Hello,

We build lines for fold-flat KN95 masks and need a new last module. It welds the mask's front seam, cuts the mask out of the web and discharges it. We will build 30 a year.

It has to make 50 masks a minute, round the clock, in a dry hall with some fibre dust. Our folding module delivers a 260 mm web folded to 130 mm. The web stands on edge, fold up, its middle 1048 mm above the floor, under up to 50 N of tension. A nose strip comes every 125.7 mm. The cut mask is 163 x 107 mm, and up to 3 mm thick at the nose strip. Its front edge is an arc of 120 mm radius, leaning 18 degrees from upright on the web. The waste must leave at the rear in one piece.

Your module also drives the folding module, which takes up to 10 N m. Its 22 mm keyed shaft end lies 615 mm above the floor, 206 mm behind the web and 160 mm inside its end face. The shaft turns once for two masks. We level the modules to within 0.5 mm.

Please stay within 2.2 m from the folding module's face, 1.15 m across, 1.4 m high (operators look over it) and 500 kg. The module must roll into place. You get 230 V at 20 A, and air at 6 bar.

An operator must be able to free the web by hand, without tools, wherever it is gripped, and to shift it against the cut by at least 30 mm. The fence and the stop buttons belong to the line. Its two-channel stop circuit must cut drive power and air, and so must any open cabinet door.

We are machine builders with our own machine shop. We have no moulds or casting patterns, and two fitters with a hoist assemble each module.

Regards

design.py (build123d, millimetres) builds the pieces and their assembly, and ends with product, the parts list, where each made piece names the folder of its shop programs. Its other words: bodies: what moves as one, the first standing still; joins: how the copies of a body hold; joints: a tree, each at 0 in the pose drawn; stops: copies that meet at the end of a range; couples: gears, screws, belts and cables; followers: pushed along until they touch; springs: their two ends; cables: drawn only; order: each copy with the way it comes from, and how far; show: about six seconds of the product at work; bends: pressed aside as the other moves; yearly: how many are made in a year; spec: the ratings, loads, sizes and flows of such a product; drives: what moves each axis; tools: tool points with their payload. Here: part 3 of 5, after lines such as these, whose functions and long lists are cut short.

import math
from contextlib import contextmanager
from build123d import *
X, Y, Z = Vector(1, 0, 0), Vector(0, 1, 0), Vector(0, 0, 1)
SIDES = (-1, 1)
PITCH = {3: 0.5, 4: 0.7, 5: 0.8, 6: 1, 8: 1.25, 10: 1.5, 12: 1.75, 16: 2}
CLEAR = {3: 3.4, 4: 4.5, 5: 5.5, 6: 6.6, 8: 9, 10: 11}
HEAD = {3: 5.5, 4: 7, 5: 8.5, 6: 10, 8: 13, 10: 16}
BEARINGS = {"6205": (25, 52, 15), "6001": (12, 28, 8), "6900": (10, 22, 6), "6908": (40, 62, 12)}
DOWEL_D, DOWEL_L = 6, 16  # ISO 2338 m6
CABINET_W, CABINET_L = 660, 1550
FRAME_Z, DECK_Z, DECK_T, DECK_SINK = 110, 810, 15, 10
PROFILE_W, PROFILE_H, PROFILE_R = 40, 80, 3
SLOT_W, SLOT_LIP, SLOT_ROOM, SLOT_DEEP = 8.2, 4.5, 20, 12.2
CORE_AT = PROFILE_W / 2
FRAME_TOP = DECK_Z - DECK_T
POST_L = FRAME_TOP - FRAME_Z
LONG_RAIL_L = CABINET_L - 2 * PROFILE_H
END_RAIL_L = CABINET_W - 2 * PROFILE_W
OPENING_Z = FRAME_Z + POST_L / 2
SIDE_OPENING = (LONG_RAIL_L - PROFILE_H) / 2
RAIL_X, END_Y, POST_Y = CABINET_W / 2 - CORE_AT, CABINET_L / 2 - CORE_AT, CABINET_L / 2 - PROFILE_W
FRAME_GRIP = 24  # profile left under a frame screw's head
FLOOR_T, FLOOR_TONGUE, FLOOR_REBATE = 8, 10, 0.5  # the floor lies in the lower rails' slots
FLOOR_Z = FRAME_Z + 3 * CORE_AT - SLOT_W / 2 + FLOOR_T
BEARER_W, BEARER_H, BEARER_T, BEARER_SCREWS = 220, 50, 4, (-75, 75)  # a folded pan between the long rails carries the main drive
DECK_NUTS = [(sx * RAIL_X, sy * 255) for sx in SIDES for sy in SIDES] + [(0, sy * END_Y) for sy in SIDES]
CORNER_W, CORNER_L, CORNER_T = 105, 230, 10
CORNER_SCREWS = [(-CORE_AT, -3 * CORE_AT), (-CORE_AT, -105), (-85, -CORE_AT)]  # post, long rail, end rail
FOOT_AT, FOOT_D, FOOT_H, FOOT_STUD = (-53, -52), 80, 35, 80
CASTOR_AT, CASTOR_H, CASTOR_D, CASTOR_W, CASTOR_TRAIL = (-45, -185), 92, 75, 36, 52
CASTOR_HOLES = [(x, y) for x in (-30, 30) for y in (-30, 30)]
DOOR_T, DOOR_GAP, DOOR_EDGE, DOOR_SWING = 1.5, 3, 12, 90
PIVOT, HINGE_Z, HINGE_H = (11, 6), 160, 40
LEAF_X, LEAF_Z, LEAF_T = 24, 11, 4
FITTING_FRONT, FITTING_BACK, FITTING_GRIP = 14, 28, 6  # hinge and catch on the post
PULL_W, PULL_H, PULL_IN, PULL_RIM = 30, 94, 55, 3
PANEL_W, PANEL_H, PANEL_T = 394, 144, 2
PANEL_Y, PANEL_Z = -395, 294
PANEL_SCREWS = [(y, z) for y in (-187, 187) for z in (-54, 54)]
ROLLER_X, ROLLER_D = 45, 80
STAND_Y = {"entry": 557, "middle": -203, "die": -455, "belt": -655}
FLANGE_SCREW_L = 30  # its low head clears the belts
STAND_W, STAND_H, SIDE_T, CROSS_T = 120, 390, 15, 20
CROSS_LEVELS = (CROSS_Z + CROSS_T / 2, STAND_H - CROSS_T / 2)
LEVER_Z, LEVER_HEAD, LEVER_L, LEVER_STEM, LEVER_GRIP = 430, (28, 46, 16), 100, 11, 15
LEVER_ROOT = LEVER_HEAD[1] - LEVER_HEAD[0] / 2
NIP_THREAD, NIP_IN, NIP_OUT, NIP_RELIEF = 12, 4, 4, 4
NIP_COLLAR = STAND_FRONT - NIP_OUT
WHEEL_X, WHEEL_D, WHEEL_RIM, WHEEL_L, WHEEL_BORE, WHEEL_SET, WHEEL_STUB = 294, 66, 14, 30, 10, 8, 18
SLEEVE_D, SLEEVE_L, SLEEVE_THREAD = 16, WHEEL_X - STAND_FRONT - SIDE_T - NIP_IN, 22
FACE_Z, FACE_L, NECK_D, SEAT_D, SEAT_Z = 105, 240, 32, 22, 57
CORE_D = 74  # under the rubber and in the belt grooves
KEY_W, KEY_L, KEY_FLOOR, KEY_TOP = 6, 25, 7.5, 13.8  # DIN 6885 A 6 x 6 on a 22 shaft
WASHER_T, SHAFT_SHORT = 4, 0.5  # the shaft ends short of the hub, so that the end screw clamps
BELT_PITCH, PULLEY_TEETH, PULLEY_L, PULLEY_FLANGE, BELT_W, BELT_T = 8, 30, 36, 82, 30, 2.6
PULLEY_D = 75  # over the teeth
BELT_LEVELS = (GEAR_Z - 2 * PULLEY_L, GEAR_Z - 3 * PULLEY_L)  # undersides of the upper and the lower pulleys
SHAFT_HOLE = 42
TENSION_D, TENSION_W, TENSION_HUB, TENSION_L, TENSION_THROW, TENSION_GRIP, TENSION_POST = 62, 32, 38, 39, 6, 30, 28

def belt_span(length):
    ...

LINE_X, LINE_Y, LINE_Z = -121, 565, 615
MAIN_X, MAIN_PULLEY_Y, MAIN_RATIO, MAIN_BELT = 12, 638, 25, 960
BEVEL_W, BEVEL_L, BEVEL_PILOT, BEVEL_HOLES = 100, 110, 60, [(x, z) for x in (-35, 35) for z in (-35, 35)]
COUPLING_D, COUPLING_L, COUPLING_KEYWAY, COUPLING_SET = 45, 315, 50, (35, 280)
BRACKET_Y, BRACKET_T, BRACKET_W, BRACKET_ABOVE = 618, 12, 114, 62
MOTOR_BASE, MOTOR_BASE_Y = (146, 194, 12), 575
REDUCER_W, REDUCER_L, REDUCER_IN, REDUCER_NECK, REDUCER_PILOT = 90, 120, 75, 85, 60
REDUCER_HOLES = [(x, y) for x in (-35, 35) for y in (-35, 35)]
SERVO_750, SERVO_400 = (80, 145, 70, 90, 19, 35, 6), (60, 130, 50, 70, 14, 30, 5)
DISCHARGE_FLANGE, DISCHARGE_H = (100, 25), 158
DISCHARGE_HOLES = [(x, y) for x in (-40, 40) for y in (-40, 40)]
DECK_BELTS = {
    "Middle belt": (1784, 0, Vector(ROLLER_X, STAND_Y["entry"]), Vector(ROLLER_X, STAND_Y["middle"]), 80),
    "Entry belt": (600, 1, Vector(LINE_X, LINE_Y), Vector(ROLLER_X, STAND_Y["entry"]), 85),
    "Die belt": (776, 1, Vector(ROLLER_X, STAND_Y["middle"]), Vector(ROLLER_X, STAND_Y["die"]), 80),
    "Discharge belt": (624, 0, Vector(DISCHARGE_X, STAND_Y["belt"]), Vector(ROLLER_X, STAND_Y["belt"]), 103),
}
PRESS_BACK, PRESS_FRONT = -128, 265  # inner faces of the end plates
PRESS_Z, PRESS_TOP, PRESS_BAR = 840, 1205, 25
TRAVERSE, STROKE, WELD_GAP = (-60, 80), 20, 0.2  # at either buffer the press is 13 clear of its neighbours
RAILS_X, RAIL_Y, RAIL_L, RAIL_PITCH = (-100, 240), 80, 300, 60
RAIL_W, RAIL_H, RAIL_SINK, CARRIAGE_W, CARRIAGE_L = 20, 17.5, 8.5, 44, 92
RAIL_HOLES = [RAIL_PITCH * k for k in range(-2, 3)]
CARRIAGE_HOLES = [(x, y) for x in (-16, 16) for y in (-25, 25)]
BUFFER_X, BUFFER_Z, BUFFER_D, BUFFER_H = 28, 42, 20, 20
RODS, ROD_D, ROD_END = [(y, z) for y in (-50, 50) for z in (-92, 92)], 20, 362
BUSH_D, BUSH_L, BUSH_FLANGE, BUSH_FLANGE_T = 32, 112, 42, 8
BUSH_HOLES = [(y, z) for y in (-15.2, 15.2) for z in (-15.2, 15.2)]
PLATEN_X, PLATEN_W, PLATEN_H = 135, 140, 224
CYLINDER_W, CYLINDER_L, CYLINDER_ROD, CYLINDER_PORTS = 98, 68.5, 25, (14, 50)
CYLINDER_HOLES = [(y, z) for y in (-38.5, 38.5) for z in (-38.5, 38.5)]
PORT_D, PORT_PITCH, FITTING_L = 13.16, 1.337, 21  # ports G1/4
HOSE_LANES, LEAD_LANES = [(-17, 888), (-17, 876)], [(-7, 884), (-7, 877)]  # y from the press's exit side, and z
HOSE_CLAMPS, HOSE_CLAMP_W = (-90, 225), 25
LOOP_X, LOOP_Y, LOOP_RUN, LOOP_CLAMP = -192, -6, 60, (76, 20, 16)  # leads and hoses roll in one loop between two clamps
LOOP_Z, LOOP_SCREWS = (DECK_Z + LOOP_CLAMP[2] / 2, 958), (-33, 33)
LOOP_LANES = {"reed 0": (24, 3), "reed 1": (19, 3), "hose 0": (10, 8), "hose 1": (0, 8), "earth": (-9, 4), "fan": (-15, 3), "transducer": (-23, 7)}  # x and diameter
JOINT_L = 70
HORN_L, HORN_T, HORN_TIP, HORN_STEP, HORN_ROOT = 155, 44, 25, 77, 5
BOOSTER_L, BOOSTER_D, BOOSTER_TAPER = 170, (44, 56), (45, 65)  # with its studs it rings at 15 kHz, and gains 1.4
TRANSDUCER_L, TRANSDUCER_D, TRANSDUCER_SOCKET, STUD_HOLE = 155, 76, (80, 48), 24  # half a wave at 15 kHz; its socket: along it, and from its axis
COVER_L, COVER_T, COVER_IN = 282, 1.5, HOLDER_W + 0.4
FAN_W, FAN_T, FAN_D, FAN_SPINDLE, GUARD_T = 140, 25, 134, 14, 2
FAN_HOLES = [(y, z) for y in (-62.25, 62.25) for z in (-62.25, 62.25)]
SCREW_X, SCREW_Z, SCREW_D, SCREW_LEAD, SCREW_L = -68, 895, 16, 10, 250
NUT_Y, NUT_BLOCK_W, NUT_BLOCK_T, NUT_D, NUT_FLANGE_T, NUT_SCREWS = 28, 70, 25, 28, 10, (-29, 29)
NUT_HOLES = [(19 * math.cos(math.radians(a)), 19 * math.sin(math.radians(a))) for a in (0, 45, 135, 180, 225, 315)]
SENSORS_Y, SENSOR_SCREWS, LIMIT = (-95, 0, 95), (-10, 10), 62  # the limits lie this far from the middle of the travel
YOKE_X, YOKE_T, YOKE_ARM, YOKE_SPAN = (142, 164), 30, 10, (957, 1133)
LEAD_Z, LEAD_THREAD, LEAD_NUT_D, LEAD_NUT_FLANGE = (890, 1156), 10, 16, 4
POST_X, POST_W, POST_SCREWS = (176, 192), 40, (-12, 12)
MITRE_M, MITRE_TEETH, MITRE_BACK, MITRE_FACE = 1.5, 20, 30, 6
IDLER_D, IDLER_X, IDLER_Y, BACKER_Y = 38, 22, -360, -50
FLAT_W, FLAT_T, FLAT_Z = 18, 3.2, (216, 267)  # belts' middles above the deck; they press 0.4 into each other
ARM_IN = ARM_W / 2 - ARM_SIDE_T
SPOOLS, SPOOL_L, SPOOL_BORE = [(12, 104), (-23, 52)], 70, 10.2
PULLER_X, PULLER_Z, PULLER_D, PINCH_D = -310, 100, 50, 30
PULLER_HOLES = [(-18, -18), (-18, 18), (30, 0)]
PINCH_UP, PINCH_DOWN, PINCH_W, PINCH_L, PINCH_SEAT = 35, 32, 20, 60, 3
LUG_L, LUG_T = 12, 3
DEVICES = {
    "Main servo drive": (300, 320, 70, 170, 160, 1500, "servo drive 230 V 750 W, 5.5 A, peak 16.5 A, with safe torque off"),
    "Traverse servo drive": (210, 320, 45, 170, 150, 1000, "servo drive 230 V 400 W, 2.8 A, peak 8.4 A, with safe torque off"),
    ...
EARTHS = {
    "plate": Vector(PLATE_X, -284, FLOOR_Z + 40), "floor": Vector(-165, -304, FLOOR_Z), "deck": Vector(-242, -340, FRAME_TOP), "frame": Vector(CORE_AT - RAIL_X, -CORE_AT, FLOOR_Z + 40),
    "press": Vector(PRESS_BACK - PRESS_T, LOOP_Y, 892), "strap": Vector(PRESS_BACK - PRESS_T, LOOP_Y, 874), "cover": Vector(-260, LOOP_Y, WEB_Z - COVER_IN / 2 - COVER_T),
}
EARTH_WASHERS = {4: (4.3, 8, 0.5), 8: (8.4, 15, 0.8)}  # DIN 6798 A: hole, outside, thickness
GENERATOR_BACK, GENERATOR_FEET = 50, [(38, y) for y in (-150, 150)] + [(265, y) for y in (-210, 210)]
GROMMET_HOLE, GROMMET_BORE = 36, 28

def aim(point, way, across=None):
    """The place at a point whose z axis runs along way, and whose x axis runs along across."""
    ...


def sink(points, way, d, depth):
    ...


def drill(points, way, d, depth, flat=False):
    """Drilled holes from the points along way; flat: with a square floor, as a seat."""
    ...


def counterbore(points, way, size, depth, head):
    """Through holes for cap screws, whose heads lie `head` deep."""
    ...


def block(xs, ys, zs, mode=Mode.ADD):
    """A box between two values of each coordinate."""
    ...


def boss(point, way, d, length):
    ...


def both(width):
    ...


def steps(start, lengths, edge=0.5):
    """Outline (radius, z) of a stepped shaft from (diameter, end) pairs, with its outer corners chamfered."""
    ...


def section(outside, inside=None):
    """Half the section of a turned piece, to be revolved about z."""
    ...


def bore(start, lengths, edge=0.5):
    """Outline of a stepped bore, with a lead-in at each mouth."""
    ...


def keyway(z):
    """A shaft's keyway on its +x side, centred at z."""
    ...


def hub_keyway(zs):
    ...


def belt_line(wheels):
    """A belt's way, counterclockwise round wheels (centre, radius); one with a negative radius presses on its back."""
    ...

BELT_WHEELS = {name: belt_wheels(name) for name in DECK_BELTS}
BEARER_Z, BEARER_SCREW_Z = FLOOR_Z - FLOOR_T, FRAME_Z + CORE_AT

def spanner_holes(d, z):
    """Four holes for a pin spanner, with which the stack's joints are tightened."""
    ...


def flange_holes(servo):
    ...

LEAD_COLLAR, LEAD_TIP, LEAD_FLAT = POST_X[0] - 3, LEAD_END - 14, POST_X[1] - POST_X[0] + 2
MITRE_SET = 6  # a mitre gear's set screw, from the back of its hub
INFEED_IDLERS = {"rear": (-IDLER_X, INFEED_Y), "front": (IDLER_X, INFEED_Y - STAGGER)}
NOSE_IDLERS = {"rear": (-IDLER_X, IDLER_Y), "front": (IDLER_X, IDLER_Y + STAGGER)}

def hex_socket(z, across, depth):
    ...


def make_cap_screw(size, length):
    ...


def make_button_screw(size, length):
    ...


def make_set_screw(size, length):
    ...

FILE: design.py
def make_shoulder_screw(length):
    """ISO 7379, 10 f9 with M8; the shoulder's end lies at z = 0."""
    with BuildPart() as screw:
        revolve(section(steps(-8, [(8, 0), (9.96, length), (16, length + 7)], edge=0.4)), Axis.Z)
        hex_socket(length + 7, 5, 4)
    return screw.part


def make_slot_nut(size):
    """The profile's face lies at z = 0, its slot runs along x."""
    half = [(3.9, 1.2), (3.9, 0), (6.75, 0), (6.75, -4), (4.35, -6.4)]
    with BuildPart() as nut:
        with BuildSketch(Plane.YZ):
            with Locations((0, -SLOT_LIP)):
                Polygon(*[(-y, z) for y, z in half], *reversed(half), align=None)
        extrude(amount=11, both=True)
        sink([(0, 0, 0)], -Z, size, SLOT_DEEP)
    return nut.part


def make_key():
    with BuildPart() as key:
        with BuildSketch(Plane.YZ.offset(KEY_FLOOR)):
            SlotOverall(KEY_L, KEY_W, rotation=90)
        extrude(amount=KEY_W)
    return key.part


def make_ring(number, outer):
    """A sealed ball bearing's inner ring, or its outer ring with balls and seals."""
    hole, outside, width = BEARINGS[number]
    land, rim = (hole + 0.32 * (outside - hole)) / 2, (outside - 0.25 * (outside - hole)) / 2
    with BuildPart() as ring:
        if outer:
            revolve(section(steps(0, [(outside, width)], edge=0.3), [(rim, 0), (rim, 0.3), (land + 0.03, 0.3), (land + 0.03, width - 0.3), (rim, width - 0.3), (rim, width)]), Axis.Z)
        else:
            revolve(section([(land, 0), (land, width)], bore(0, [(hole, width)], edge=0.3)), Axis.Z)
    return ring.part


def make_foot():
    with BuildPart() as foot:
        revolve(section([(FOOT_D / 2, 0), (FOOT_D / 2, 14), (FOOT_D / 2 - 6, 20), (16, 26), (8, 26), (8, FOOT_H + FOOT_STUD)]), Axis.Z)
        with BuildSketch(Plane.XY.offset(26)):
            RegularPolygon(12, 6, major_radius=False)
        extrude(amount=FOOT_H - 26)
    return foot.part


CASTOR_AXLE = Vector(0, -CASTOR_TRAIL, CASTOR_D / 2 - CASTOR_H)


def make_castor_plate():
    with BuildPart() as plate:
        with BuildSketch():
            RectangleRounded(80, 80, 6)
        extrude(amount=-3)
        boss((0, 0, 0), -Z, 12, 19)
        boss((0, 0, -3), -Z, 48, 5)
        boss((0, 0, -16), -Z, 22, 3)
        sink([(x, y, 0) for x, y in CASTOR_HOLES], -Z, CLEAR[8], 3)
    return plate.part


def make_castor_fork():
    inside = CASTOR_W / 2 + 0.2
    with BuildPart() as fork:
        boss((0, 0, -8.1), -Z, 50, 7.8)
        block(both(2 * inside), (-22, 38), (-15.9, -13))
        for s in SIDES:
            with BuildSketch(Plane.YZ.offset(s * inside)):
                Polygon((38, -22), (38, -13), (-40, -13), (CASTOR_AXLE.Y - 14, CASTOR_AXLE.Z - 14), (CASTOR_AXLE.Y + 10, CASTOR_AXLE.Z - 14), align=None)
            extrude(amount=3, dir=s * X)
        boss(CASTOR_AXLE - X * (inside + 6), X, 10, 2 * inside + 12)
        sink([(0, 0, 0)], -Z, 12.1, 16)
    return fork.part


def make_castor_wheel():
    with BuildPart() as wheel:
        revolve(section(steps(-CASTOR_W / 2, [(CASTOR_D, CASTOR_W / 2)], edge=3), bore(-CASTOR_W / 2, [(10.1, CASTOR_W / 2)])), Axis.Z)
    return wheel.part


def make_hinge_base():
    """The door's edge stops on its face at 90 degrees."""
    with BuildPart() as base:
        block((0, PIVOT[0] + 4), (FITTING_FRONT, FITTING_BACK), both(HINGE_H))
        block((-2, 0), [CORE_AT + y for y in both(SLOT_W - 0.4)], both(HINGE_H))  # a tongue in the slot keeps it square
        for s in SIDES:
            block((PIVOT[0] - 4, PIVOT[0] + 4), (PIVOT[1], FITTING_FRONT), (s * 8, s * HINGE_H / 2))
            boss((*PIVOT, s * 8), s * Z, 8, HINGE_H / 2 - 8)
        boss((*PIVOT, -8), Z, 4, 16)
        counterbore([(PIVOT[0] + 4, CORE_AT, 0)], -X, 6, PIVOT[0] + 6, PIVOT[0] + 4 - FITTING_GRIP)
    return base.part


def make_hinge_leaf():
    with BuildPart() as leaf:
        block((PIVOT[0] + 6, LEAF_X + 8), (DOOR_T, DOOR_T + LEAF_T), both(HINGE_H - 4))
        block((PIVOT[0], PIVOT[0] + 6), (DOOR_T + 0.5, DOOR_T + LEAF_T), both(15.8))
        boss((*PIVOT, -7.9), Z, 8, 15.8)
        sink([(*PIVOT, -8)], Z, 4.1, 16)
        sink([(LEAF_X, DOOR_T, s * LEAF_Z) for s in SIDES], Y, 4, LEAF_T)
    return leaf.part


def make_door_catch():
    """The post's face lies at x = 0; the magnet reaches round the door's folded edge."""
    with BuildPart() as catch:
        block((-30, 0), (FITTING_FRONT, FITTING_BACK), both(HINGE_H))
        block((0, 2), [CORE_AT + y for y in both(SLOT_W - 0.4)], both(HINGE_H))
        block((-30, -14), (DOOR_T, FITTING_FRONT), both(HINGE_H))
        counterbore([(-30, CORE_AT, 0)], X, 6, 32, 30 - FITTING_GRIP)
    return catch.part

def make_door_pull():
    wall, deep, barb = 1.2, 16, 0.6
    with BuildPart() as pull:
        block(both(PULL_W + 2 * PULL_RIM), (-1.5, 0), both(PULL_H + 2 * PULL_RIM))
        block(both(PULL_W), (0, deep), both(PULL_H))
        with BuildSketch():
            Polygon((-PULL_W / 2 - barb, DOOR_T + 0.1), (PULL_W / 2 + barb, DOOR_T + 0.1), (PULL_W / 2, 6), (-PULL_W / 2, 6), align=None)
        extrude(amount=10, both=True)
        block(both(PULL_W - 2 * wall), (-1.5, deep - wall), both(PULL_H - 2 * wall), Mode.SUBTRACT)
    return pull.part


def make_grommet(thickness):
    with BuildPart() as grommet:
        revolve(section([(GROMMET_HOLE / 2 + 1, -thickness - 2), (GROMMET_HOLE / 2 + 1, -thickness), (GROMMET_HOLE / 2, -thickness), (GROMMET_HOLE / 2, 0), (GROMMET_HOLE / 2 + 3, 0), (GROMMET_HOLE / 2 + 3, 2)],
                        bore(-thickness - 2, [(GROMMET_BORE, 2)])), Axis.Z)
    return grommet.part


def make_hood_plug():
    with BuildPart() as plug:
        add(make_grommet(COVER_T))
        boss((0, 0, -COVER_T), Z, GROMMET_HOLE, COVER_T)
    return plug.part


def make_pulley():
    flange = (PULLEY_L - BELT_W) / 2 - 1
    with BuildPart() as pulley:
        with BuildSketch():
            Circle(PULLEY_D / 2)
            with PolarLocations(PULLEY_D / 2 - 1, PULLEY_TEETH):
                Circle(2.6, mode=Mode.SUBTRACT)
        extrude(amount=PULLEY_L)
        for z in (0, PULLEY_L - flange):
            boss((0, 0, z), Z, PULLEY_FLANGE, flange)
        revolve(section(bore(0, [(SEAT_D, PULLEY_L)])), Axis.Z, mode=Mode.SUBTRACT)
        hub_keyway((0, PULLEY_L))
    return pulley.part


def make_belt(wheels, thickness, width):
    with BuildPart() as belt:
        with BuildSketch():
            make_face(belt_line([(centre, r + thickness) for centre, r in wheels]))
            make_face(belt_line(wheels), mode=Mode.SUBTRACT)
        extrude(amount=width / 2, both=True)
    return belt.part


def make_toothed_belt(name):
    plain = [(Vector(), PULLEY_D / 2), (X * belt_span(MAIN_BELT), PULLEY_D / 2)]
    return make_belt(BELT_WHEELS.get(name, plain), BELT_T, BELT_W)


def make_tension_hub():
    """Its face lies at z = 0. Turned about its screw, which lies beside its axis, it takes up the belt"""
    low = TENSION_L - TENSION_W - 2
    with BuildPart() as hub:
        revolve(section(steps(0, [(TENSION_HUB + 4, low - 0.1), (TENSION_HUB, low + TENSION_W + 0.1), (TENSION_HUB + 4, TENSION_L)])), Axis.Z)
        sink([(TENSION_THROW, 0, 0)], Z, 10.2, TENSION_L)
        sink([(TENSION_THROW, 0, TENSION_GRIP)], Z, HEAD[10] + 1, TENSION_L)
    return hub.part


def make_tension_roller():
    low = TENSION_L - TENSION_W - 2
    with BuildPart() as roller:
        revolve(section(steps(low, [(TENSION_D, low + TENSION_W)]), bore(low, [(TENSION_HUB + 0.06, low + TENSION_W)])), Axis.Z)
    return roller.part


def make_flat_belt(side):
    """From an idler behind the die, round its roller at the origin, to a nose idler; the web runs on its +x side."""
    x, die_side = ROLLER_D / 2 - IDLER_X, STAND_Y["die"] - STAND_Y["belt"] - STAND_W / 2
    first, last = Vector(x, die_side + INFEED_IDLERS[side][1]), Vector(x, NOSE_IDLERS[side][1] - STAND_W / 2)
    return make_belt([(first, IDLER_D / 2), (Vector(), CORE_D / 2), (last, IDLER_D / 2)], FLAT_T, FLAT_W)


def make_servo_stator(servo):
    """Its flange lies at z = 0, its shaft points along +z; encoder and plugs at the far end."""
    square, length, pilot, _, shaft, _, screw = servo
    with BuildPart() as motor:
        block(both(square), both(square), (-8, 0))
        with BuildSketch(Plane.XY.offset(-8)):
            Rectangle(square, square)
            chamfer(vertices(), 0.3 * square)
        extrude(amount=32 - length)
        boss((0, 0, 24 - length), -Z, square - 6, 24)
        block(both(22), (square / 2 - 4, square / 2 + 12), (4 - length, 56 - length))
        boss((0, 0, 0), Z, pilot - 0.03, 3)
        sink([(0, 0, 3)], -Z, shaft + 0.1, 13)
        sink([(0, 0, -10)], -Z, square / 2 + 0.8, length - 50)
        sink([(0, 0, 40 - length)], -Z, shaft + 0.1, 12)
        sink([(x, y, 0) for x, y in flange_holes(servo)], -Z, CLEAR[screw], 8)
    return motor.part


def make_servo_rotor(servo):
    square, length, _, _, shaft, reach, _ = servo
    with BuildPart() as rotor:
        revolve(section(steps(29 - length, [(shaft, 40.1 - length), (square / 2, -10.1), (shaft, reach)])), Axis.Z)
    return rotor.part


def make_reducer_case():
    """Its output flange lies at z = 0; the motor comes on along +x."""
    with BuildPart() as case:
        with BuildSketch():
            RectangleRounded(REDUCER_W, REDUCER_W, 6)
        extrude(amount=-REDUCER_L)
        block((0, REDUCER_NECK), both(SERVO_750[0]), [z - REDUCER_IN for z in both(SERVO_750[0])])
        boss((0, 0, 0), Z, REDUCER_PILOT - 0.03, 6)
        sink([(0, 0, 6)], -Z, 35.1, 16)
        sink([(0, 0, -10)], -Z, 60, 44)
        sink([(REDUCER_NECK, 0, -REDUCER_IN)], -X, SERVO_750[2], 4)
        sink([(REDUCER_NECK, 0, -REDUCER_IN)], -X, 36.1, 55)
        sink([(REDUCER_NECK - 55, 0, -REDUCER_IN)], -X, 42.2, 40)
        sink([(x, y, 0) for x, y in REDUCER_HOLES], -Z, 6, 16)
        sink([(REDUCER_NECK, y, z - REDUCER_IN) for y, z in flange_holes(SERVO_750)], -X, 6, 14)
    return case.part


def keyed_shaft(outline, keys, screw=None):
    with BuildPart() as shaft:
        revolve(section(outline), Axis.Z)
        for z in keys:
            keyway(z)
        if screw:
            sink([(0, 0, outline[-1][1])], -Z, 8, screw)
    return shaft.part


MAIN_SEAT = MAIN_PULLEY_Y - BRACKET_Y


def make_reducer_output():
    return keyed_shaft(steps(-53.9, [(59, -10.1), (35, MAIN_SEAT), (SEAT_D, MAIN_SEAT + PULLEY_L - SHAFT_SHORT)]), [MAIN_SEAT + PULLEY_L / 2], 20)


def make_reducer_input():
    """A clamping hub for the motor's shaft, with the first pinion; the motor's flange lies at z = 0."""
    with BuildPart() as hub:
        revolve(section(steps(6, [(36, 55.1), (41, 94.9)])), Axis.Z)
        sink([(0, 0, 6)], Z, SERVO_750[4], 32)
        block((0, 20), both(1.2), (6, 26), Mode.SUBTRACT)
    return hub.part


BEVEL_SEAT, BEVEL_TOP = MAIN_PULLEY_Y - LINE_Y, DECK_Z + BELT_LEVELS[1] - LINE_Z


def make_bevel_case():
    with BuildPart() as case:
        with BuildSketch():
            RectangleRounded(BEVEL_W, BEVEL_L, 4)
        extrude(amount=BEVEL_W / 2, both=True)
        boss((0, 0, 0), Z, 70, BEVEL_TOP - 8)
        boss((0, -BEVEL_L / 2 - 6, 0), Y, BEVEL_PILOT - 0.03, BEVEL_L + 12)
        for way, reach in ((Y, BEVEL_L), (Z, BEVEL_TOP)):
            sink([(0, 0, 0)], way, 30.1, reach)
            sink([way * 20], way, 41, 14)
        for s in SIDES:
            sink([(x, s * BEVEL_L / 2, z) for x, z in BEVEL_HOLES], -s * Y, 8, 16)
    return case.part


def make_bevel_input():
    end = BEVEL_SEAT + PULLEY_L
    return keyed_shaft(steps(20.1, [(40, 33.9), (30, BEVEL_SEAT), (SEAT_D, end + 55)]), [BEVEL_SEAT + PULLEY_L / 2, end + COUPLING_SET[0]])


def make_bevel_output():
    return keyed_shaft(steps(20.1, [(40, 33.9), (30, BEVEL_TOP), (SEAT_D, BEVEL_TOP + PULLEY_L - SHAFT_SHORT)]), [BEVEL_TOP + PULLEY_L / 2], 20)


def make_discharge_case():
    square, flange = DISCHARGE_FLANGE
    with BuildPart() as case:
        block(both(square), both(square), (0, flange))
        with BuildSketch(Plane.XY.offset(flange)):
            RectangleRounded(square - 10, square - 10, 3)
            with Locations(*DISCHARGE_HOLES):
                Circle(8, mode=Mode.SUBTRACT)
        extrude(amount=DISCHARGE_H - flange)
        boss((0, 0, 0), -Z, SHAFT_HOLE - 0.1, 4)
        sink([(0, 0, -4)], Z, 30.1, 14)
        sink([(0, 0, 10)], Z, 51, 20)
        sink([(x, y, 0) for x, y in DISCHARGE_HOLES], Z, CLEAR[8], flange)
    return case.part


DISCHARGE_SEAT = -BELT_LEVELS[0] - PULLEY_L


def make_discharge_shaft():
    return keyed_shaft(steps(-29.9, [(50, -10.1), (30, DISCHARGE_SEAT), (SEAT_D, DISCHARGE_SEAT + PULLEY_L - SHAFT_SHORT)]), [DISCHARGE_SEAT + PULLEY_L / 2], 20)


def make_puller_case():
    """Its mounting face lies at z = 0, its shaft points along +z."""
    with BuildPart() as case:
        block((-28, 42), both(56), (0, 46))
        boss((42, 0, 26), X, 48, 105)
        sink([(0, 0, 46)], -Z, 10.1, 12)
        sink([(0, 0, 34)], -Z, 37, 10)
        sink([(x, y, 0) for x, y in PULLER_HOLES], Z, 4, 10)
    return case.part


def make_puller_shaft():
    with BuildPart() as shaft:
        revolve(section(steps(24.1, [(36, 33.9), (10, ARM_IN + 10)])), Axis.Z)
        block((4, 10), both(10), (50, ARM_IN + 10), Mode.SUBTRACT)
    return shaft.part


PINCH_OUT = ARM_IN - PINCH_L + 0.2  # from the lever's face to the strip


def make_follower_stud():
    with BuildPart() as stud:
        revolve(section(steps(-15, [(10, 0), (22, PINCH_OUT - 7.1), (14, PINCH_OUT + 7.1), (22, PINCH_OUT + 9)], edge=0.3)), Axis.Z)
        hex_socket(PINCH_OUT + 9, 4, 4)
    return stud.part


def make_follower_roller():
    with BuildPart() as roller:
        revolve(section(steps(-7, [(PINCH_D, 7)]), bore(-7, [(14.06, 7)])), Axis.Z)
    return roller.part


def rail_section(play):
    w, waist, h = RAIL_W / 2 + play, 7.3 + play, RAIL_H + play
    half = [(w, -play), (w, 8), (waist, 10), (waist, 12), (w, 14), (w, h - 1), (w - 1, h)]
    with BuildSketch(Plane.XZ) as outline:
        Polygon(*half, *[(-x, z) for x, z in reversed(half)], align=None)
    return outline.sketch


def make_rail():
    with BuildPart() as rail:
        extrude(rail_section(0), amount=RAIL_L / 2, both=True)
        counterbore([(0, y, RAIL_H) for y in RAIL_HOLES], -Z, 5, RAIL_H, RAIL_SINK)
    return rail.part


def make_carriage():
    top = PRESS_Z - DECK_Z
    with BuildPart() as carriage:
        block(both(CARRIAGE_W), both(65), (4.6, top))
        block(both(CARRIAGE_W - 1), both(CARRIAGE_L), (4.6, top - 1))
        extrude(rail_section(0.05), amount=CARRIAGE_L, both=True, mode=Mode.SUBTRACT)
        sink([(x, y, top) for x, y in CARRIAGE_HOLES], -Z, 5, 6)
    return carriage.part


def make_buffer():
    with BuildPart() as buffer:
        revolve(section(steps(-12, [(6, 0), (BUFFER_D, BUFFER_H)])), Axis.Z)
    return buffer.part


def make_ball_screw():
    """Its shoulder lies at z = 0, the drive end toward +z."""
    with BuildPart() as screw:
        revolve(section(steps(-SCREW_L, [(SCREW_D, 0), (12, 28), (10, 62)])), Axis.Z)
    return screw.part


def make_ball_nut():
    with BuildPart() as nut:
        revolve(section(steps(-47, [(NUT_D - 0.02, 0), (48, NUT_FLANGE_T)]), bore(-47, [(SCREW_D + 0.1, NUT_FLANGE_T)])), Axis.Z)
        block(both(48), both(40), both(120), Mode.INTERSECT)
        sink([(x, y, 0) for x, y in NUT_HOLES], Z, CLEAR[5], NUT_FLANGE_T)
    return nut.part


def make_shaft_coupling():
    with BuildPart() as coupling:
        revolve(section(steps(0, [(32, 15), (27, 29), (32, 44)]), bore(0, [(10, 22), (SERVO_400[4], 44)])), Axis.Z)
    return coupling.part


def make_ball_bush():
    with BuildPart() as bush:
        with BuildSketch():
            RectangleRounded(BUSH_FLANGE, BUSH_FLANGE, 5)
        extrude(amount=BUSH_FLANGE_T)
        boss((0, 0, 0), -Z, BUSH_D, BUSH_L - BUSH_FLANGE_T)
        sink([(0, 0, BUSH_FLANGE_T)], -Z, ROD_D + 0.04, BUSH_L)
        drill([(x, y, BUSH_FLANGE_T) for x, y in BUSH_HOLES], -Z, CLEAR[5], BUSH_FLANGE_T)
        sink([(x, y, BUSH_FLANGE_T) for x, y in BUSH_HOLES], -Z, 9, 5.1)
    return bush.part


def make_collar(hole, outside, length):
    with BuildPart() as collar:
        revolve(section(steps(0, [(outside, length)], edge=1), bore(0, [(hole, length)])), Axis.Z)
        block((0, outside), both(1.2), (0, length), Mode.SUBTRACT)
    return collar.part


PISTON_Z, PISTON_T = 17, 14


def make_cylinder_body():
    """Its front face lies at z = 0, its ports face -x."""
    with BuildPart() as body:
        with BuildSketch():
            RectangleRounded(CYLINDER_W, CYLINDER_W, 11)
            with PolarLocations(CYLINDER_W / 2, 4):
                with GridLocations(1, 36, 1, 2):  # sensor grooves
                    Rectangle(8, 5, mode=Mode.SUBTRACT)
        extrude(amount=CYLINDER_L)
        sink([(0, 0, 0)], Z, CYLINDER_ROD + 0.1, PISTON_Z)
        sink([(0, 0, PISTON_Z)], Z, 80, STROKE + PISTON_T)
        revolve(section([(40, PISTON_Z - 5), (40, PISTON_Z)], [(25, PISTON_Z - 5), (25, PISTON_Z)]), Axis.Z, mode=Mode.SUBTRACT)
        revolve(section([(41, CYLINDER_L - 3), (41, CYLINDER_L)], [(32, CYLINDER_L - 3), (32, CYLINDER_L)]), Axis.Z, mode=Mode.SUBTRACT)
        drill([(x, y, CYLINDER_L) for x, y in CYLINDER_HOLES], -Z, CLEAR[8], CYLINDER_L)
        sink([(x, y, CYLINDER_L) for x, y in CYLINDER_HOLES], -Z, 14, 11)
        sink([(-CYLINDER_W / 2, 0, z) for z in CYLINDER_PORTS], X, PORT_D, 10)
    return body.part


PISTON_REACH = PRESS_FRONT - PLATEN_X - JOINT_L


def make_cylinder_rod():
    with BuildPart() as rod:
        revolve(section(steps(-PISTON_REACH, [(CYLINDER_ROD, PISTON_Z), (79.9, PISTON_Z + PISTON_T)])), Axis.Z)
        sink([(0, 0, -PISTON_REACH)], Z, 16, 22)
    return rod.part


def make_air_fitting():
    with BuildPart() as fitting:
        with BuildSketch():
            RegularPolygon(8, 6, major_radius=False)
        extrude(amount=5.5)
        revolve(section(steps(-7, [(PORT_D, 0), (13.8, FITTING_L)])), Axis.Z)
        revolve(section(bore(-7, [(6, 2.5), (8, FITTING_L)], edge=0.3)), Axis.Z, mode=Mode.SUBTRACT)
    return fitting.part


def make_hose_clamp():
    """Its screw runs along y through its origin."""
    level = PRESS_Z + PRESS_BAR / 2
    with BuildPart() as clamp:
        block(both(16), (-HOSE_CLAMP_W, 0), (-7, 44))
        for d, lanes in ((8, HOSE_LANES), (3, LEAD_LANES)):
            sink([(-8, y, z - level) for y, z in lanes], X, d + 0.1, 16)
        sink([(0, 0, 0)], -Y, CLEAR[4], HOSE_CLAMP_W)
    return clamp.part


def make_loop_clamp():
    """It grips leads and hoses, which run along y."""
    length, width, height = LOOP_CLAMP
    with BuildPart() as clamp:
        block(both(length), both(width), (0, height))
        for x, d in LOOP_LANES.values():
            sink([(x, -width / 2, height / 2)], Y, d + 0.1, width)
        counterbore([(x, 0, height) for x in LOOP_SCREWS], -Z, 4, height, 4.5)
    return clamp.part


JOINT_STUD = (-18, 12)  # screwed in or out of the platen, it sets the weld gap at the cylinder's end of stroke


def make_floating_joint():
    with BuildPart() as joint:
        revolve(section(steps(JOINT_STUD[0], [(16, JOINT_STUD[1]), (44, 52), (26, JOINT_L), (16, JOINT_L + 18)], edge=1)), Axis.Z)
    return joint.part


def make_transducer():
    """Its front mass stands out of an earthed can, which shuts in the piezoceramic rings; the socket lies on its -y side"""
    with BuildPart() as stack:
        revolve(section(steps(0, [(48, 45), (TRANSDUCER_D, TRANSDUCER_L)], edge=1)), Axis.Z)
        boss((0, 0, TRANSDUCER_SOCKET[0]), -Y, 18, TRANSDUCER_SOCKET[1])
        spanner_holes(48, 30)
        sink([(0, 0, 0)], Z, 16, 22)
    return stack.part


def make_fan_guard():
    """Wire rings, 6 apart, on two diagonal wires"""
    with BuildPart() as guard:
        with BuildSketch():
            for radius in range(FAN_D // 2 + 1, 0, -8):
                Circle(radius)
                Circle(radius - GUARD_T, mode=Mode.SUBTRACT)
            for angle in (45, -45):
                Rectangle(2 * math.hypot(*FAN_HOLES[0]), GUARD_T, rotation=angle)
            with Locations(*FAN_HOLES):
                Circle(5)
                Circle(CLEAR[4] / 2, mode=Mode.SUBTRACT)
        extrude(amount=GUARD_T)
    return guard.part


def make_fan_frame():
    with BuildPart() as frame:
        with BuildSketch():
            RectangleRounded(FAN_W, FAN_W, 6)
            Circle(FAN_D / 2, mode=Mode.SUBTRACT)
        extrude(amount=FAN_T)
        block(both(FAN_W), both(5), (FAN_T - 3, FAN_T))
        boss((0, 0, FAN_T), -Z, 50, 4)
        boss((0, 0, FAN_T), -Z, 8, FAN_SPINDLE)
        boss((0, 0, FAN_T - FAN_SPINDLE), -Z, 14, 3)
        sink([(x, y, 0) for x, y in FAN_HOLES], Z, 4, 10)
    return frame.part


def make_fan_rotor():
    with BuildPart() as rotor:
        revolve(section(steps(4, [(50, FAN_T - 4.2)], edge=2)), Axis.Z)
        with Locations((0, 0, FAN_T / 2)):
            with PolarLocations(FAN_D / 4 + 9, 5):
                Box(FAN_D / 2 - 26, 20, 1.5, rotation=(40, 0, 0))
        sink([(0, 0, FAN_T)], -Z, 8.1, FAN_SPINDLE)
        sink([(0, 0, FAN_T - FAN_SPINDLE + 0.1)], -Z, 15, 3.3)
    return rotor.part


def make_mitre_gear():
    """The back of its hub lies at z = 0, the apex of its cones at z = MITRE_BACK."""
    r, lean = MITRE_M * MITRE_TEETH / 2, math.sqrt(0.5)
    near = 1 - MITRE_FACE * lean / r

    def point(height, side=0.0, share=1.0):
        return Vector((r + height * lean) * share, side * share, MITRE_BACK - (r - height * lean) * share)

    flank = [(-1.3 * MITRE_M, 1.3), (0, 1.02), (MITRE_M, 0.38)]
    with BuildPart() as gear:
        heel, toe, back = point(-1.25 * MITRE_M), point(-1.25 * MITRE_M, share=near), point(-2.2 * MITRE_M)
        revolve(section([(12, 0), (12, back.Z - 1), (back.X, back.Z), (heel.X, heel.Z), (toe.X, toe.Z), (toe.X - 1.5, toe.Z - 1.5)], bore(0, [(WHEEL_BORE, toe.Z - 1.5)], edge=0.3)), Axis.Z)
        ends = [Wire.make_polygon([point(h, w, share) for h, w in flank] + [point(h, -w, share) for h, w in reversed(flank)]) for share in (0.995, near + 0.005)]
        with PolarLocations(0, MITRE_TEETH):
            add(Solid.make_loft(ends, ruled=True))
        sink([(12, 0, MITRE_SET)], -X, 5, 12)
    return gear.part


def make_slot_sensor():
    with BuildPart() as sensor:
        block(both(20), both(28), (0, 3))
        for s in SIDES:
            block((s * 3.5, s * 10), both(10), (0, 13))
        sink([(0, y, 0) for y in SENSOR_SCREWS], Z, CLEAR[3], 3)
    return sensor.part


def make_phase_sensor():
    with BuildPart() as sensor:
        revolve(section(steps(0, [(8, 60)], edge=0.3)), Axis.Z)
    return sensor.part


def make_reed_switch():
    with BuildPart() as switch:
        block((0, 4), both(5), (0, 22))
    return switch.part


def make_device(name):
    """A unit's outer sizes, with a lug above and below, also for those that clip on a DIN rail; its back lies at z = 0"""
    _, _, width, height, depth = DEVICES[name][:5]
    with BuildPart() as device:
        block(both(width), both(height), (0, depth))
        fillet(edges().filter_by(Axis.Z), 2)
        block(both(min(width - 4, 30)), both(height + 2 * LUG_L), (0, LUG_T))
        for s in SIDES:  # plugs
            block(both(width - 8), (s * (height / 2 - 16), s * (height / 2 - 4)), (depth, depth + 8))
        sink([(0, s * (height + LUG_L) / 2, 0) for s in SIDES], Z, CLEAR[4], LUG_T)
    return device.part


def make_generator():
    """x as in the machine; it stands on z = 0."""
    front, bottom = CABINET_W / 2 - PANEL_T, PANEL_Z - PANEL_H / 2 - FLOOR_Z
    with BuildPart() as generator:
        block((GENERATOR_BACK, front), both(PANEL_W - 2), (bottom + 1, bottom + PANEL_H - 1))
        for s in SIDES:
            block((GENERATOR_BACK, END_RAIL_L / 2 - 10), (s * 138, s * 198), (0, bottom + 1))
        for x, y in GENERATOR_FEET:
            block((x - 12, x + 12), (y - 12, y + 12), (0, 4))
        sink([(x, y, 0) for x, y in GENERATOR_FEET], Z, CLEAR[6], 4)
        sink([(front, y, PANEL_Z - FLOOR_Z + z) for y, z in PANEL_SCREWS], -X, 3, 8)
    return generator.part


# ---------------------------------------------------------------- the list of pieces

AL, STEEL, SHEET, PROFILE = "aluminium 6061-T6", "steel C45", "steel DC01", "aluminium 6063-T6"
VIOLET, BLUE, PALE = "#9488dc anodised aluminium", "#173f70 anodised aluminium", "#c6cad6 paint"
GREY, DARK, BRIGHT = "#58595b phosphated steel", "blackened steel", "bright steel"
PIECES = {}


def made(material, finish, *names, **words):
    for name in names:
        PIECES[name] = {"folder": name.lower().replace(" ", "_").replace("-", "_"), "material": material, "finish": finish, **words}


def bought(name, sold_as, material, finish, grams, *threads, **words):
    PIECES[name] = {"bought": sold_as, "material": material, "finish": finish, "grams": grams, **({"threads": list(threads)} if threads else {}), **words}


def thread(d, start, way, length, male=False, pitch=None):
    return {"male": male, "d": d, "pitch": pitch or PITCH[d], "from": list(start), "to": list(Vector(start) + way * length)}


made(PROFILE, "aluminium", "Post", "Long rail", "End rail", "Mid post", "Sensor rail")
made(AL, "#26262a hard anodised aluminium", "Deck", "Yoke")
made("aluminium 5052-H32", "aluminium", "Floor", "Sensor lug", "Cable bracket")
made("mild steel S235", "zinc steel", "Corner plate", "Mounting plate", "Motor bearer", "Nut bar")
made(SHEET, PALE, "Side door", "Generator door", "End door", "Generator panel", "Stack hood", "Stack tray")
made("stainless steel 304", "stainless steel", "Flag")
made(AL, VIOLET, "Stand back plate", "Sensor tab", "Press base", "Press bar", "Press front plate", "Press back plate", "Platen", "Servo bracket", "Nut block", "Buffer block")
made(AL, VIOLET, "Stop sleeve", threads=[thread(NIP_THREAD, (0, 0, 0), -Z, SLEEVE_THREAD)])
made(AL, VIOLET, "Stand front plate", threads=[thread(NIP_THREAD, (0, z, 0), Z, SIDE_T) for z in CROSS_LEVELS])
made(AL, BLUE, "Guide frame", "Screw post", "Guide roller")
made(AL, "aluminium", "Cam bar", "Handwheel", "Hanger front", "Hanger back", "Hanger floor", "Motor bracket", "Motor cheek", "Motor base", "Stack holder", "Clamp ring", "Coupling housing",
     "Guide plate", "Outfeed plate", "Infeed plate", "Arm motor side", "Arm lever side", "Arm top", "Arm outer end", "Arm inner end", "Arm foot", "Spool upright", "Pinch lever")
made(AL, "aluminium", "Lever head", threads=[thread(8, (0, LEVER_ROOT, LEVER_HEAD[2] / 2), -Y, 15)])
made(AL, "#a9a78c anodised aluminium", "Nose idler")
made(STEEL, GREY, "Cross plate", "Bearing block")
made(STEEL, DARK, "Roller gear", "Spacer", "End washer", "Tension post")
made(STEEL, BRIGHT, "Belt roller", "Nip roller", "Camshaft", "Bearing sleeve", "Line coupling", "Take-up shaft", "Guide axle", "Yoke axle", "Nose axle", "Scrap wheel")
made(STEEL, BRIGHT, "Lever", threads=[thread(8, (0, 0, -12), Z, 9.5, male=True)])
made(STEEL, BRIGHT, "Lead screw", threads=[thread(LEAD_THREAD, (0, 0, LEAD_TIP - POST_X[0]), Z, LEAD_COLLAR - LEAD_TIP - 3, male=True)])
made(STEEL, "zinc steel", "Nip screw", threads=[thread(NIP_THREAD, (0, 0, 0), -Z, WHEEL_X - NIP_COLLAR - NIP_RELIEF, male=True)])
made(STEEL, BRIGHT, "Die screw", threads=PIECES["Nip screw"]["threads"])
made("alloy steel 42CrMo4", BRIGHT, "Pull roller")
made("bearing steel 100Cr6", BRIGHT, "Anvil roller")
made("tool steel O1", BRIGHT, "Seam anvil")
made("hardened shaft steel", "chrome", "Guide rod")
made("aluminium 7075-T6", "aluminium", "Horn", threads=[thread(16, (-HORN_L, 0, 0), X, STUD_HOLE)])
made("aluminium 7075-T6", "aluminium", "Booster", threads=[thread(16, (0, 0, 0), Z, STUD_HOLE), thread(16, (0, 0, BOOSTER_L), -Z, STUD_HOLE)])
made("phosphor bronze", "bronze", "Lead nut", threads=[thread(LEAD_THREAD, (0, 0, LEAD_NUT_FLANGE), -Z, YOKE_X[1] - YOKE_X[0] + LEAD_NUT_FLANGE)])
made("acetal (POM)", "light grey plastic", "Spool")
made("TPU", "#1fa39a plastic", "Rubber cover", "Lower cover", "Middle cover", "Upper cover")
made("spring steel", "#a88a2c paint", "Nip spring")
made("spring steel", "steel", "Pinch spring")
made("tool steel O1", DARK, "Die roller")
made("phenolic laminate", "#6b4226 plastic", "Node ring")

for number in ("6205", "6001", "6900"):
    for ring in ("inner", "outer"):
        PIECES[f"Bearing {number} {ring} ring"] = {"bought": f"BEARING {number}"}
for ring, grams in (("inner", 45), ("outer", 70)):
    bought(f"Bearing 6908 {ring} ring", "sealed ball bearing 6908, 40 x 62 x 12, 13.7 kN", "bearing steel", "ground steel", grams)
PIECES |= {"Sensor nut": {"bought": "ISO4035 M8x1"}, "Foot nut": {"bought": "ISO4035 M16"}, "Washer M5": {"bought": "ISO7089 M5"}}
PIECES |= {"Ball screw lock nut, thread lock": {"bought": "ISO4035 M12x1"}, "Lead screw stop nut": {"bought": "ISO7040 M10"}}
PIECES |= {"Dowel": {"bought": f"ISO2338 {DOWEL_D}x{DOWEL_L}"}, "Earth nut": {"bought": "ISO4032 M4"}, "Joint lock nut": {"bought": "ISO4035 M16"}}
for size, grams in ((4, 0.14), (8, 0.75)):
    bought(f"Earth washer M{size}", f"serrated lock washer DIN 6798 A, M{size}", "steel", "zinc steel", grams)
for size in (6, 8):
    bought(f"Slot nut M{size}", f"slot nut for groove 8, M{size}", "steel", "zinc steel", 12, thread(size, (0, 0, 1.2 - SLOT_LIP), -Z, 7.6))
bought("Flange screw", f"flanged button head socket screw ISO 7380-2, M8 x {FLANGE_SCREW_L}, class 10.9", "steel", "zinc steel", 16, thread(8, (0, 0, 0), -Z, FLANGE_SCREW_L, male=True))
bought("Key", "parallel key DIN 6885 A 6 x 6 x 25", "steel", "steel", 7)
bought("Stack stud", "coupling stud M16 x 40", "steel", DARK, 60, thread(16, (0, 0, 0), -Z, 40, male=True))
for name, length in (("Spool pin", SPOOL_L), ("Pinch pivot", PINCH_L)):
    bought(name, f"shoulder screw ISO 7379 10 x {length}, M8", "steel", "steel", 55, thread(8, (0, 0, 0), -Z, 8, male=True))
bought("Levelling foot", "levelling foot M16 x 80, steel base 80, 800 kg", "steel", "zinc steel", 520, thread(16, (0, 0, FOOT_H), Z, FOOT_STUD, male=True))
for name, material, finish, grams in (("plate", "steel", "zinc steel", 190), ("fork", "steel", "zinc steel", 260), ("wheel", "PA6", "grey plastic", 130)):
    bought(f"Castor {name}", "low swivel castor, top plate 80 x 80, wheel 75 x 36, 200 kg", material, finish, grams)
bought("Hinge base", "concealed cabinet hinge for slotted profile, stops at 90 degrees", "zinc", "zinc steel", 55)
bought("Hinge leaf", PIECES["Hinge base"]["bought"], "zinc", "zinc steel", 18, *[thread(4, (LEAF_X, DOOR_T, s * LEAF_Z), Y, LEAF_T) for s in SIDES])
bought("Door catch", "magnetic catch for slotted profile, 4 kg, with two-channel inductive safety switch 24 V", "PA6", "black plastic", 70)
bought("Door pull", "snap-in recessed pull 36 x 100", "ABS", "black plastic", 12)
for name in ("Deck grommet", "Hood grommet", "Arm grommet"):
    bought(name, f"rubber grommet for a 36 hole, {name.split()[0].lower()} thickness", "rubber", "black rubber", 8)
bought("Hood plug", "blind rubber grommet for a 36 hole", "rubber", "black rubber", 9)
bought("Pulley", "timing pulley HTD 8M, 30 teeth, 30 wide, flanged, bore 22 with keyway", "steel", "zinc steel", 1100)
for name, (length, *_) in {"Main belt": (MAIN_BELT,), **DECK_BELTS}.items():
    bought(name, f"high-torque timing belt {length}-8M-30, aramid cord", "rubber", "dark grey rubber", round(0.17 * length))
bought("Tension hub", f"eccentric belt tension roller {TENSION_D} x {TENSION_W} on sealed ball bearings, for M10", "steel", "zinc steel", 300)
bought("Tension roller", PIECES["Tension hub"]["bought"], "steel", "zinc steel", 330)
for name, length in (("Outfeed belt", 1170), ("Front outfeed belt", 1100)):  # 4 % shorter than their ways, which tensions them
    bought(name, f"weldable polyurethane flat belt {FLAT_W} x {FLAT_T}, {length} long", "rubber", "#2fb52f plastic", round(0.068 * length))
for name, servo, sold_as, grams in (("Main servo", SERVO_750, "AC servo motor 230 V 750 W, 2.39 N m, 3000 rpm, with 17-bit encoder", 2900), ("Traverse servo", SERVO_400, "AC servo motor 230 V 400 W, 1.27 N m, 3000 rpm, with 17-bit encoder", 1400)):
    bought(f"{name} stator", sold_as, "aluminium", "#c8c6c2 paint", round(0.75 * grams))
    bought(f"{name} rotor", sold_as, "steel", "steel", round(0.25 * grams))
REDUCER = f"right-angle planetary reducer with clamp hub, size 90, {MAIN_RATIO}:1, 120 N m"
bought("Reducer case", REDUCER, "aluminium", "#b8b6b0 paint", 3900, *[thread(6, (x, y, 0), -Z, 16) for x, y in REDUCER_HOLES], *[thread(6, (REDUCER_NECK, y, z - REDUCER_IN), -X, 14) for y, z in flange_holes(SERVO_750)])
bought("Reducer input", REDUCER, "steel", "steel", 600)
bought("Reducer output", REDUCER, "steel", "steel", 1200, thread(8, (0, 0, MAIN_SEAT + PULLEY_L - SHAFT_SHORT), -Z, 20))
BEVEL = "spiral bevel gearbox, size 100, 1:1, 130 N m"
bought("Bevel gearbox case", BEVEL, "aluminium", "dark grey paint", 3200, *[thread(8, (x, s * BEVEL_L / 2, z), -s * Y, 16) for x, z in BEVEL_HOLES for s in SIDES])
bought("Bevel gearbox input", BEVEL, "steel", "steel", 700)
bought("Bevel gearbox output", BEVEL, "steel", "steel", 750, thread(8, (0, 0, BEVEL_TOP + PULLEY_L - SHAFT_SHORT), -Z, 20))
DISCHARGE = "brushless gear motor 230 V 200 W with Hall encoder, gearbox 50:1, 27 N m"
bought("Discharge motor case", DISCHARGE, "aluminium", "#77797f paint", 4200)
bought("Discharge motor shaft", DISCHARGE, "steel", "steel", 600, thread(8, (0, 0, DISCHARGE_SEAT + PULLEY_L - SHAFT_SHORT), -Z, 20))
PULLER = "worm gear motor 24 V 30 W with encoder, 60:1, 2.5 N m, 60 rpm"
bought("Scrap motor case", PULLER, "zinc", "zinc steel", 900, *[thread(4, (x, y, 0), Z, 10) for x, y in PULLER_HOLES])
bought("Scrap motor shaft", PULLER, "steel", "steel", 90)
bought("Pinch stud", "cam follower 30 x 14, stud M10", "steel", "steel", 45, thread(10, (0, 0, 0), -Z, 15, male=True))
bought("Pinch roller", PIECES["Pinch stud"]["bought"], "steel", "steel", 55)
bought("Rail", "profile rail and carriage 20, long, 300 long, 21.2 kN", "bearing steel", "ground steel", 660)
bought("Carriage", PIECES["Rail"]["bought"], "bearing steel", "ground steel", 390, *[thread(5, (x, y, PRESS_Z - DECK_Z), -Z, 6) for x, y in CARRIAGE_HOLES])
bought("Travel buffer", f"polyurethane end buffer {BUFFER_D} x {BUFFER_H}, stud M6, 20 J", "rubber", "black rubber", 16, thread(6, (0, 0, 0), -Z, 12, male=True))
bought("Ball screw", "ball screw and nut 16 x 10, thread 250 long, 10.8 kN", "bearing steel", BRIGHT, 430, thread(12, (0, 0, 14), Z, 14, male=True, pitch=1))
bought("Ball nut", PIECES["Ball screw"]["bought"], "bearing steel", "grey steel", 190)
bought("Shaft coupling", "bellows coupling with clamp hubs, 10 to 14, 6 N m", "aluminium", "aluminium", 65)
bought("Ball bush", "linear ball bush 20 x 32 x 112, square flange, 1400 N", "bearing steel", "ground steel", 340)
bought("Stop collar", "slit clamp collar 20 x 34 x 16", "steel", "#7cc48a paint", 72)
bought("Shaft collar", "slit clamp collar 10 x 24 x 9", "steel", DARK, 25)
CYLINDER = f"compact air cylinder 80 x {STROKE} with end bumpers, inside thread M16, ports G1/4, 6 bar"
bought("Cylinder body", CYLINDER, "aluminium", "aluminium", 1050, *[thread(PORT_D, (-CYLINDER_W / 2, 0, z), X, 9, pitch=PORT_PITCH) for z in CYLINDER_PORTS])
bought("Cylinder rod", CYLINDER, "steel", "chrome", 380, thread(16, (0, 0, -PISTON_REACH), Z, 22))
bought("Air fitting", "push-in pneumatic fitting G1/4, 8 mm tube, straight, 10 bar", "brass", "chrome", 16, thread(PORT_D, (0, 0, 0), -Z, 7, male=True, pitch=PORT_PITCH))
bought("Hose clamp", "block clamp for two 8 mm hoses and two 3 mm leads", "PA6", "black plastic", 20)

bought("Loop clamp", "strain relief block for seven leads and hoses, 3 to 8 mm", "PA6", "black plastic", 25)
bought("Floating joint", "floating joint M16, 10 kN", "steel", DARK, 620, *[thread(16, (0, 0, 0), Z, end, male=True) for end in JOINT_STUD], thread(16, (0, 0, JOINT_L), Z, 18, male=True))
bought("Transducer", "ultrasonic transducer 15 kHz 2.6 kW, in an earthed can with a shrouded socket", "aluminium", "aluminium", 1900, thread(16, (0, 0, 0), Z, 22))
bought("Fan frame", "axial fan 140 x 140 x 25 with brushless motor, 24 V 7 W", "PBT-GF30", "grey plastic", 116, *[thread(4, (x, y, 0), Z, 10) for x, y in FAN_HOLES])
bought("Fan rotor", PIECES["Fan frame"]["bought"], "PBT-GF30", "light grey plastic", 80)
bought("Fan guard", "wire finger guard for a 140 fan", "steel", "chrome", 60)
bought("Mitre gear", "mitre gear, module 1.5, 20 teeth, bore 10", "steel", DARK, 55, thread(5, (12, 0, MITRE_SET), -X, 7))
bought("Slot sensor", "slotted photo sensor 24 V, gap 7, home and limit switch", "PBT-GF30", "light grey plastic", 8)
bought("Phase sensor", "inductive sensor M8 x 1, 60 long, 24 V, 3 mm", "stainless steel", "stainless steel", 20, thread(8, (0, 0, 0), Z, 60, male=True, pitch=1))
bought("Reed switch", "cylinder reed switch 24 V, with clamp screw", "PA6", "black plastic", 3)
bought("Generator", "ultrasonic generator 230 V 2.6 kW, 15 kHz", "steel", "black paint", 9000, *[thread(3, (CABINET_W / 2 - PANEL_T, y, PANEL_Z - FLOOR_Z + z), -X, 8) for y, z in PANEL_SCREWS])
for name, (*_, grams, sold_as) in DEVICES.items():
    bought(name, sold_as, "PC-ABS", "dark grey plastic" if "drive" in name else "light grey plastic", grams)


# ---------------------------------------------------------------- where each copy goes, in the order of assembly

PLACES, BODIES, STEPS = {}, {"frame": []}, [[]]
JOINS, JOINTS, STOPS, COUPLES, FOLLOWERS, SPRINGS, BENDS = [], [], [], [], [], [], []
SCREW_KINDS = {"Screw": ("ISO4762", make_cap_screw), "Button screw": ("ISO7380", make_button_screw), "Set screw": ("ISO4026", make_set_screw)}


def lie(point, way, up=Z):
    """The place whose z axis runs along way and whose y axis is up."""
    return aim(point, way, up.cross(way))


def copy(name, place, body="frame"):
    PLACES.setdefault(name, []).append(place)
    BODIES.setdefault(body, []).append(f"{name}-{len(PLACES[name])}")
    return BODIES[body][-1]


def step(copies, way=Z, travel=100, **words):
    STEPS[-1].append({"put": copies, **(words or {"from": list(way), "travel": travel})})
    return copies


def put(name, place, way=Z, travel=100, body="frame", **words):
    return step([copy(name, place, body)], way, travel, **words)[0]


def put_each(name, places, way=Z, travel=100, body="frame"):
    return step([copy(name, place, body) for place in places], way, travel)


def put_unit(parts, way=Z, travel=100):
    """The parts (name, place, body) of one bought unit."""
    return step([copy(*part) for part in parts], way, travel)


def screws(size, length, points, way, body="frame", kind="Screw", origin=(0, 0, 0), travel=0, locked=False):
    """Screws that come from way, with their heads at the points."""
    name = f"{kind} M{size}x{length}" + ", thread lock" * locked
    PIECES[name] = {"bought": f"{SCREW_KINDS[kind][0]} M{size}x{length}"}
    return put_each(name, [aim(Vector(origin) + Vector(p), way) for p in points], way, travel or length + 2, body)


def set_screw(size, length, place, tip, z, body):
    """A set screw on the +x side of a hub at place, with its tip that far from the axis."""
    way = Plane(place).x_dir
    return screws(size, length, [(place * Pos(tip + length, 0, z)).position], way, body, "Set screw", locked=True)[0]


@contextmanager
def aside(name, way=Z, travel=100, **words):
    """What is put inside is built on the bench, and then brought in as one."""
    STEPS.append([])
    yield
    built = STEPS.pop()
    STEPS[-1].append({"group": name, "steps": built})
    step([f"@{name}"], way, travel, **words)


def joint(name, kind, at, axis, on="frame", **words):
    JOINTS.append({"name": name, "type": kind, "on": on, "moves": name, "at": list(at), "axis": list(axis), **words})


def stop(name, at, *between):
    STOPS.append({"joint": name, "at": at, "between": list(between)})


def couple(follows, drive, between, **words):
    COUPLES.append({"follows": follows, "drive": drive, "between": list(between), **words})


def bearing(number, place, way, travel, shaft, turns, holder):
    """Both rings; the inner one is pressed on the shaft, unless a nut clamps it."""
    inner, outer = put_unit([(f"Bearing {number} inner ring", place, turns), (f"Bearing {number} outer ring", place, holder)], way, travel)
    if shaft:
        JOINS.append([inner, shaft, "press"])
    return outer


def slot_nuts(size, points, face, along, travel):
    put_each(f"Slot nut M{size}", [aim(p, face, along) for p in points], along, travel)


def dowels(points, way, holder, body="frame", out=DOWEL_L / 2):
    """Pins that are pressed into the holder, and stand out from the points along way."""
    for pin in put_each("Dowel", [aim(Vector(p) + way * (out - DOWEL_L), way) for p in points], way, DOWEL_L, body):
        JOINS.append([pin, holder, "press"])


def keyed(name, place, length, body, way, travel=100):
    """A key, and the hub that slides over it."""
    put("Key", place * Pos(0, 0, length / 2), Plane(place).x_dir, 10, body)
    return put(name, place, way, travel, body)


def end_screw(point, way, body):
    put("End washer", aim(point, way), way, 10, body)
    screws(8, 20, [Vector(point) + way * WASHER_T], way, body, locked=True)


def earth_screw(name, way, size=4, length=6, body="frame"):
    put(f"Earth washer M{size}", aim(EARTHS[name], way), way, 10, body)
    screws(size, length, [EARTHS[name] + way * EARTH_WASHERS[size][2]], way, body)


# Each door: its name, its piece, the corner of its opening at the hinge post, the way across it, the way in, its width
DOORS = [(f"{side} {end} door", "Generator door" if (sx, sy) == (1, -1) else "Side door", Vector(sx * CABINET_W / 2, sy * LONG_RAIL_L / 2, OPENING_Z), -sy * Y, -sx * X, SIDE_OPENING)
         for side, sx in (("rear", -1), ("front", 1)) for end, sy in (("exit", -1), ("entry", 1))]
DOORS.append(("end door", "End door", Vector(END_RAIL_L / 2, -CABINET_L / 2, OPENING_Z), -X, Y, END_RAIL_L))
RAIL_LEVELS = {-1: FRAME_Z + PROFILE_W, 1: FRAME_TOP - PROFILE_W}


def door_nuts(doors, hinges):
    for _, _, corner, across, inward, width in doors:
        if hinges:
            slot_nuts(6, [corner + inward * CORE_AT + Z * (s * HINGE_Z) for s in SIDES], across, Z, POST_L)
        else:
            slot_nuts(6, [corner + inward * CORE_AT + across * width], -across, Z, POST_L)


def side_frame(sx):
    x, doors = sx * RAIL_X, [door for door in DOORS[:4] if door[2].X * sx > 0]
    put("Mid post", Pos(x, 0, FRAME_Z + PROFILE_H))
    door_nuts(doors, hinges=False)
    if sx < 0:
        slot_nuts(8, [EARTHS["frame"]], X, Z, POST_L)
    for sz, z in RAIL_LEVELS.items():
        put("Long rail", lie((x, -LONG_RAIL_L / 2, z), Y, sz * Z), sz * Z)
        screws(8, 50, [(x, s * CORE_AT, z + sz * (FRAME_GRIP - PROFILE_W)) for s in SIDES], sz * Z)
        spots = [y for nut_x, y in DECK_NUTS if nut_x == x] if sz > 0 else [s * (CABINET_L / 2 + CORNER_SCREWS[1][1]) for s in SIDES]
        slot_nuts(8, [(x, y, z + sz * PROFILE_W) for y in spots], sz * Z, Y, LONG_RAIL_L)
    slot_nuts(8, [(sx * END_RAIL_L / 2, MOTOR_BASE_Y + y, BEARER_SCREW_Z) for y in BEARER_SCREWS], -sx * X, Y, LONG_RAIL_L)
    for sy in SIDES:
        put("Post", aim((x, sy * POST_Y, FRAME_Z if sx == sy else FRAME_TOP), sx * sy * Z, sx * X), sy * Y)
    door_nuts(doors, hinges=True)
    door_nuts(DOORS[4:], hinges=sx > 0)
    for sy in SIDES:
        screws(8, 50, [(x, sy * (LONG_RAIL_L / 2 + FRAME_GRIP), z - sz * CORE_AT) for sz, z in RAIL_LEVELS.items()], sy * Y)


def cabinet():
    def end_screws(sx):
        screws(8, 50, [(sx * (END_RAIL_L / 2 + FRAME_GRIP), sy * END_Y, z + sz * CORE_AT) for sy in SIDES for sz, z in RAIL_LEVELS.items()], sx * X)

    side_frame(-1)
    for sy in SIDES:
        for sz, z in RAIL_LEVELS.items():
            put("End rail", lie((-END_RAIL_L / 2, sy * END_Y, z), X, sz * Z), X)
            spots = [0] if sz > 0 else [s * (CABINET_W / 2 + CORNER_SCREWS[2][0]) for s in SIDES]
            slot_nuts(8, [(x, sy * END_Y, z + sz * PROFILE_W) for x in spots], sz * Z, X, END_RAIL_L)
    end_screws(-1)
    put("Floor", Pos(0, 0, FLOOR_Z - FLOOR_T), X, CABINET_W)
    with aside("front frame", X):
        side_frame(1)
    end_screws(1)
    put("Motor bearer", Pos(0, MOTOR_BASE_Y, BEARER_Z), -Z, 70)
    for sx in SIDES:
        screws(8, 14, [(sx * (END_RAIL_L / 2 - BEARER_T), MOTOR_BASE_Y + y, BEARER_SCREW_Z) for y in BEARER_SCREWS], -sx * X, locked=True)
    for k, (sx, sy) in enumerate([(sx, sy) for sx in SIDES for sy in SIDES], 1):
        def under(spot, z=FRAME_Z - CORNER_T):
            return Vector(sx * (CABINET_W / 2 + spot[0]), sy * (CABINET_L / 2 + spot[1]), z)

        put("Corner plate", aim(under((0, 0), FRAME_Z - CORNER_T / 2), sx * sy * Z, sx * X), -Z, 20)
        screws(8, 20, [under(spot) for spot in CORNER_SCREWS], -Z)
        castor = Pos(under(CASTOR_AT))
        axle = (castor * Pos(CASTOR_AXLE)).position
        put_unit([("Castor plate", castor), ("Castor fork", castor, f"castor {k}"), ("Castor wheel", aim(axle, X), f"castor wheel {k}")], -Z, 20)
        joint(f"castor {k}", "hinge", castor.position, Z)
        joint(f"castor wheel {k}", "hinge", axle, X, on=f"castor {k}")
        screws(8, 12, [(x, y, -3) for x, y in CASTOR_HOLES], -Z, origin=castor.position)
        put("Foot nut", aim(under(FOOT_AT), -Z), -Z, 20)
        put("Levelling foot", Pos(under(FOOT_AT, 0)), -Z, 30)
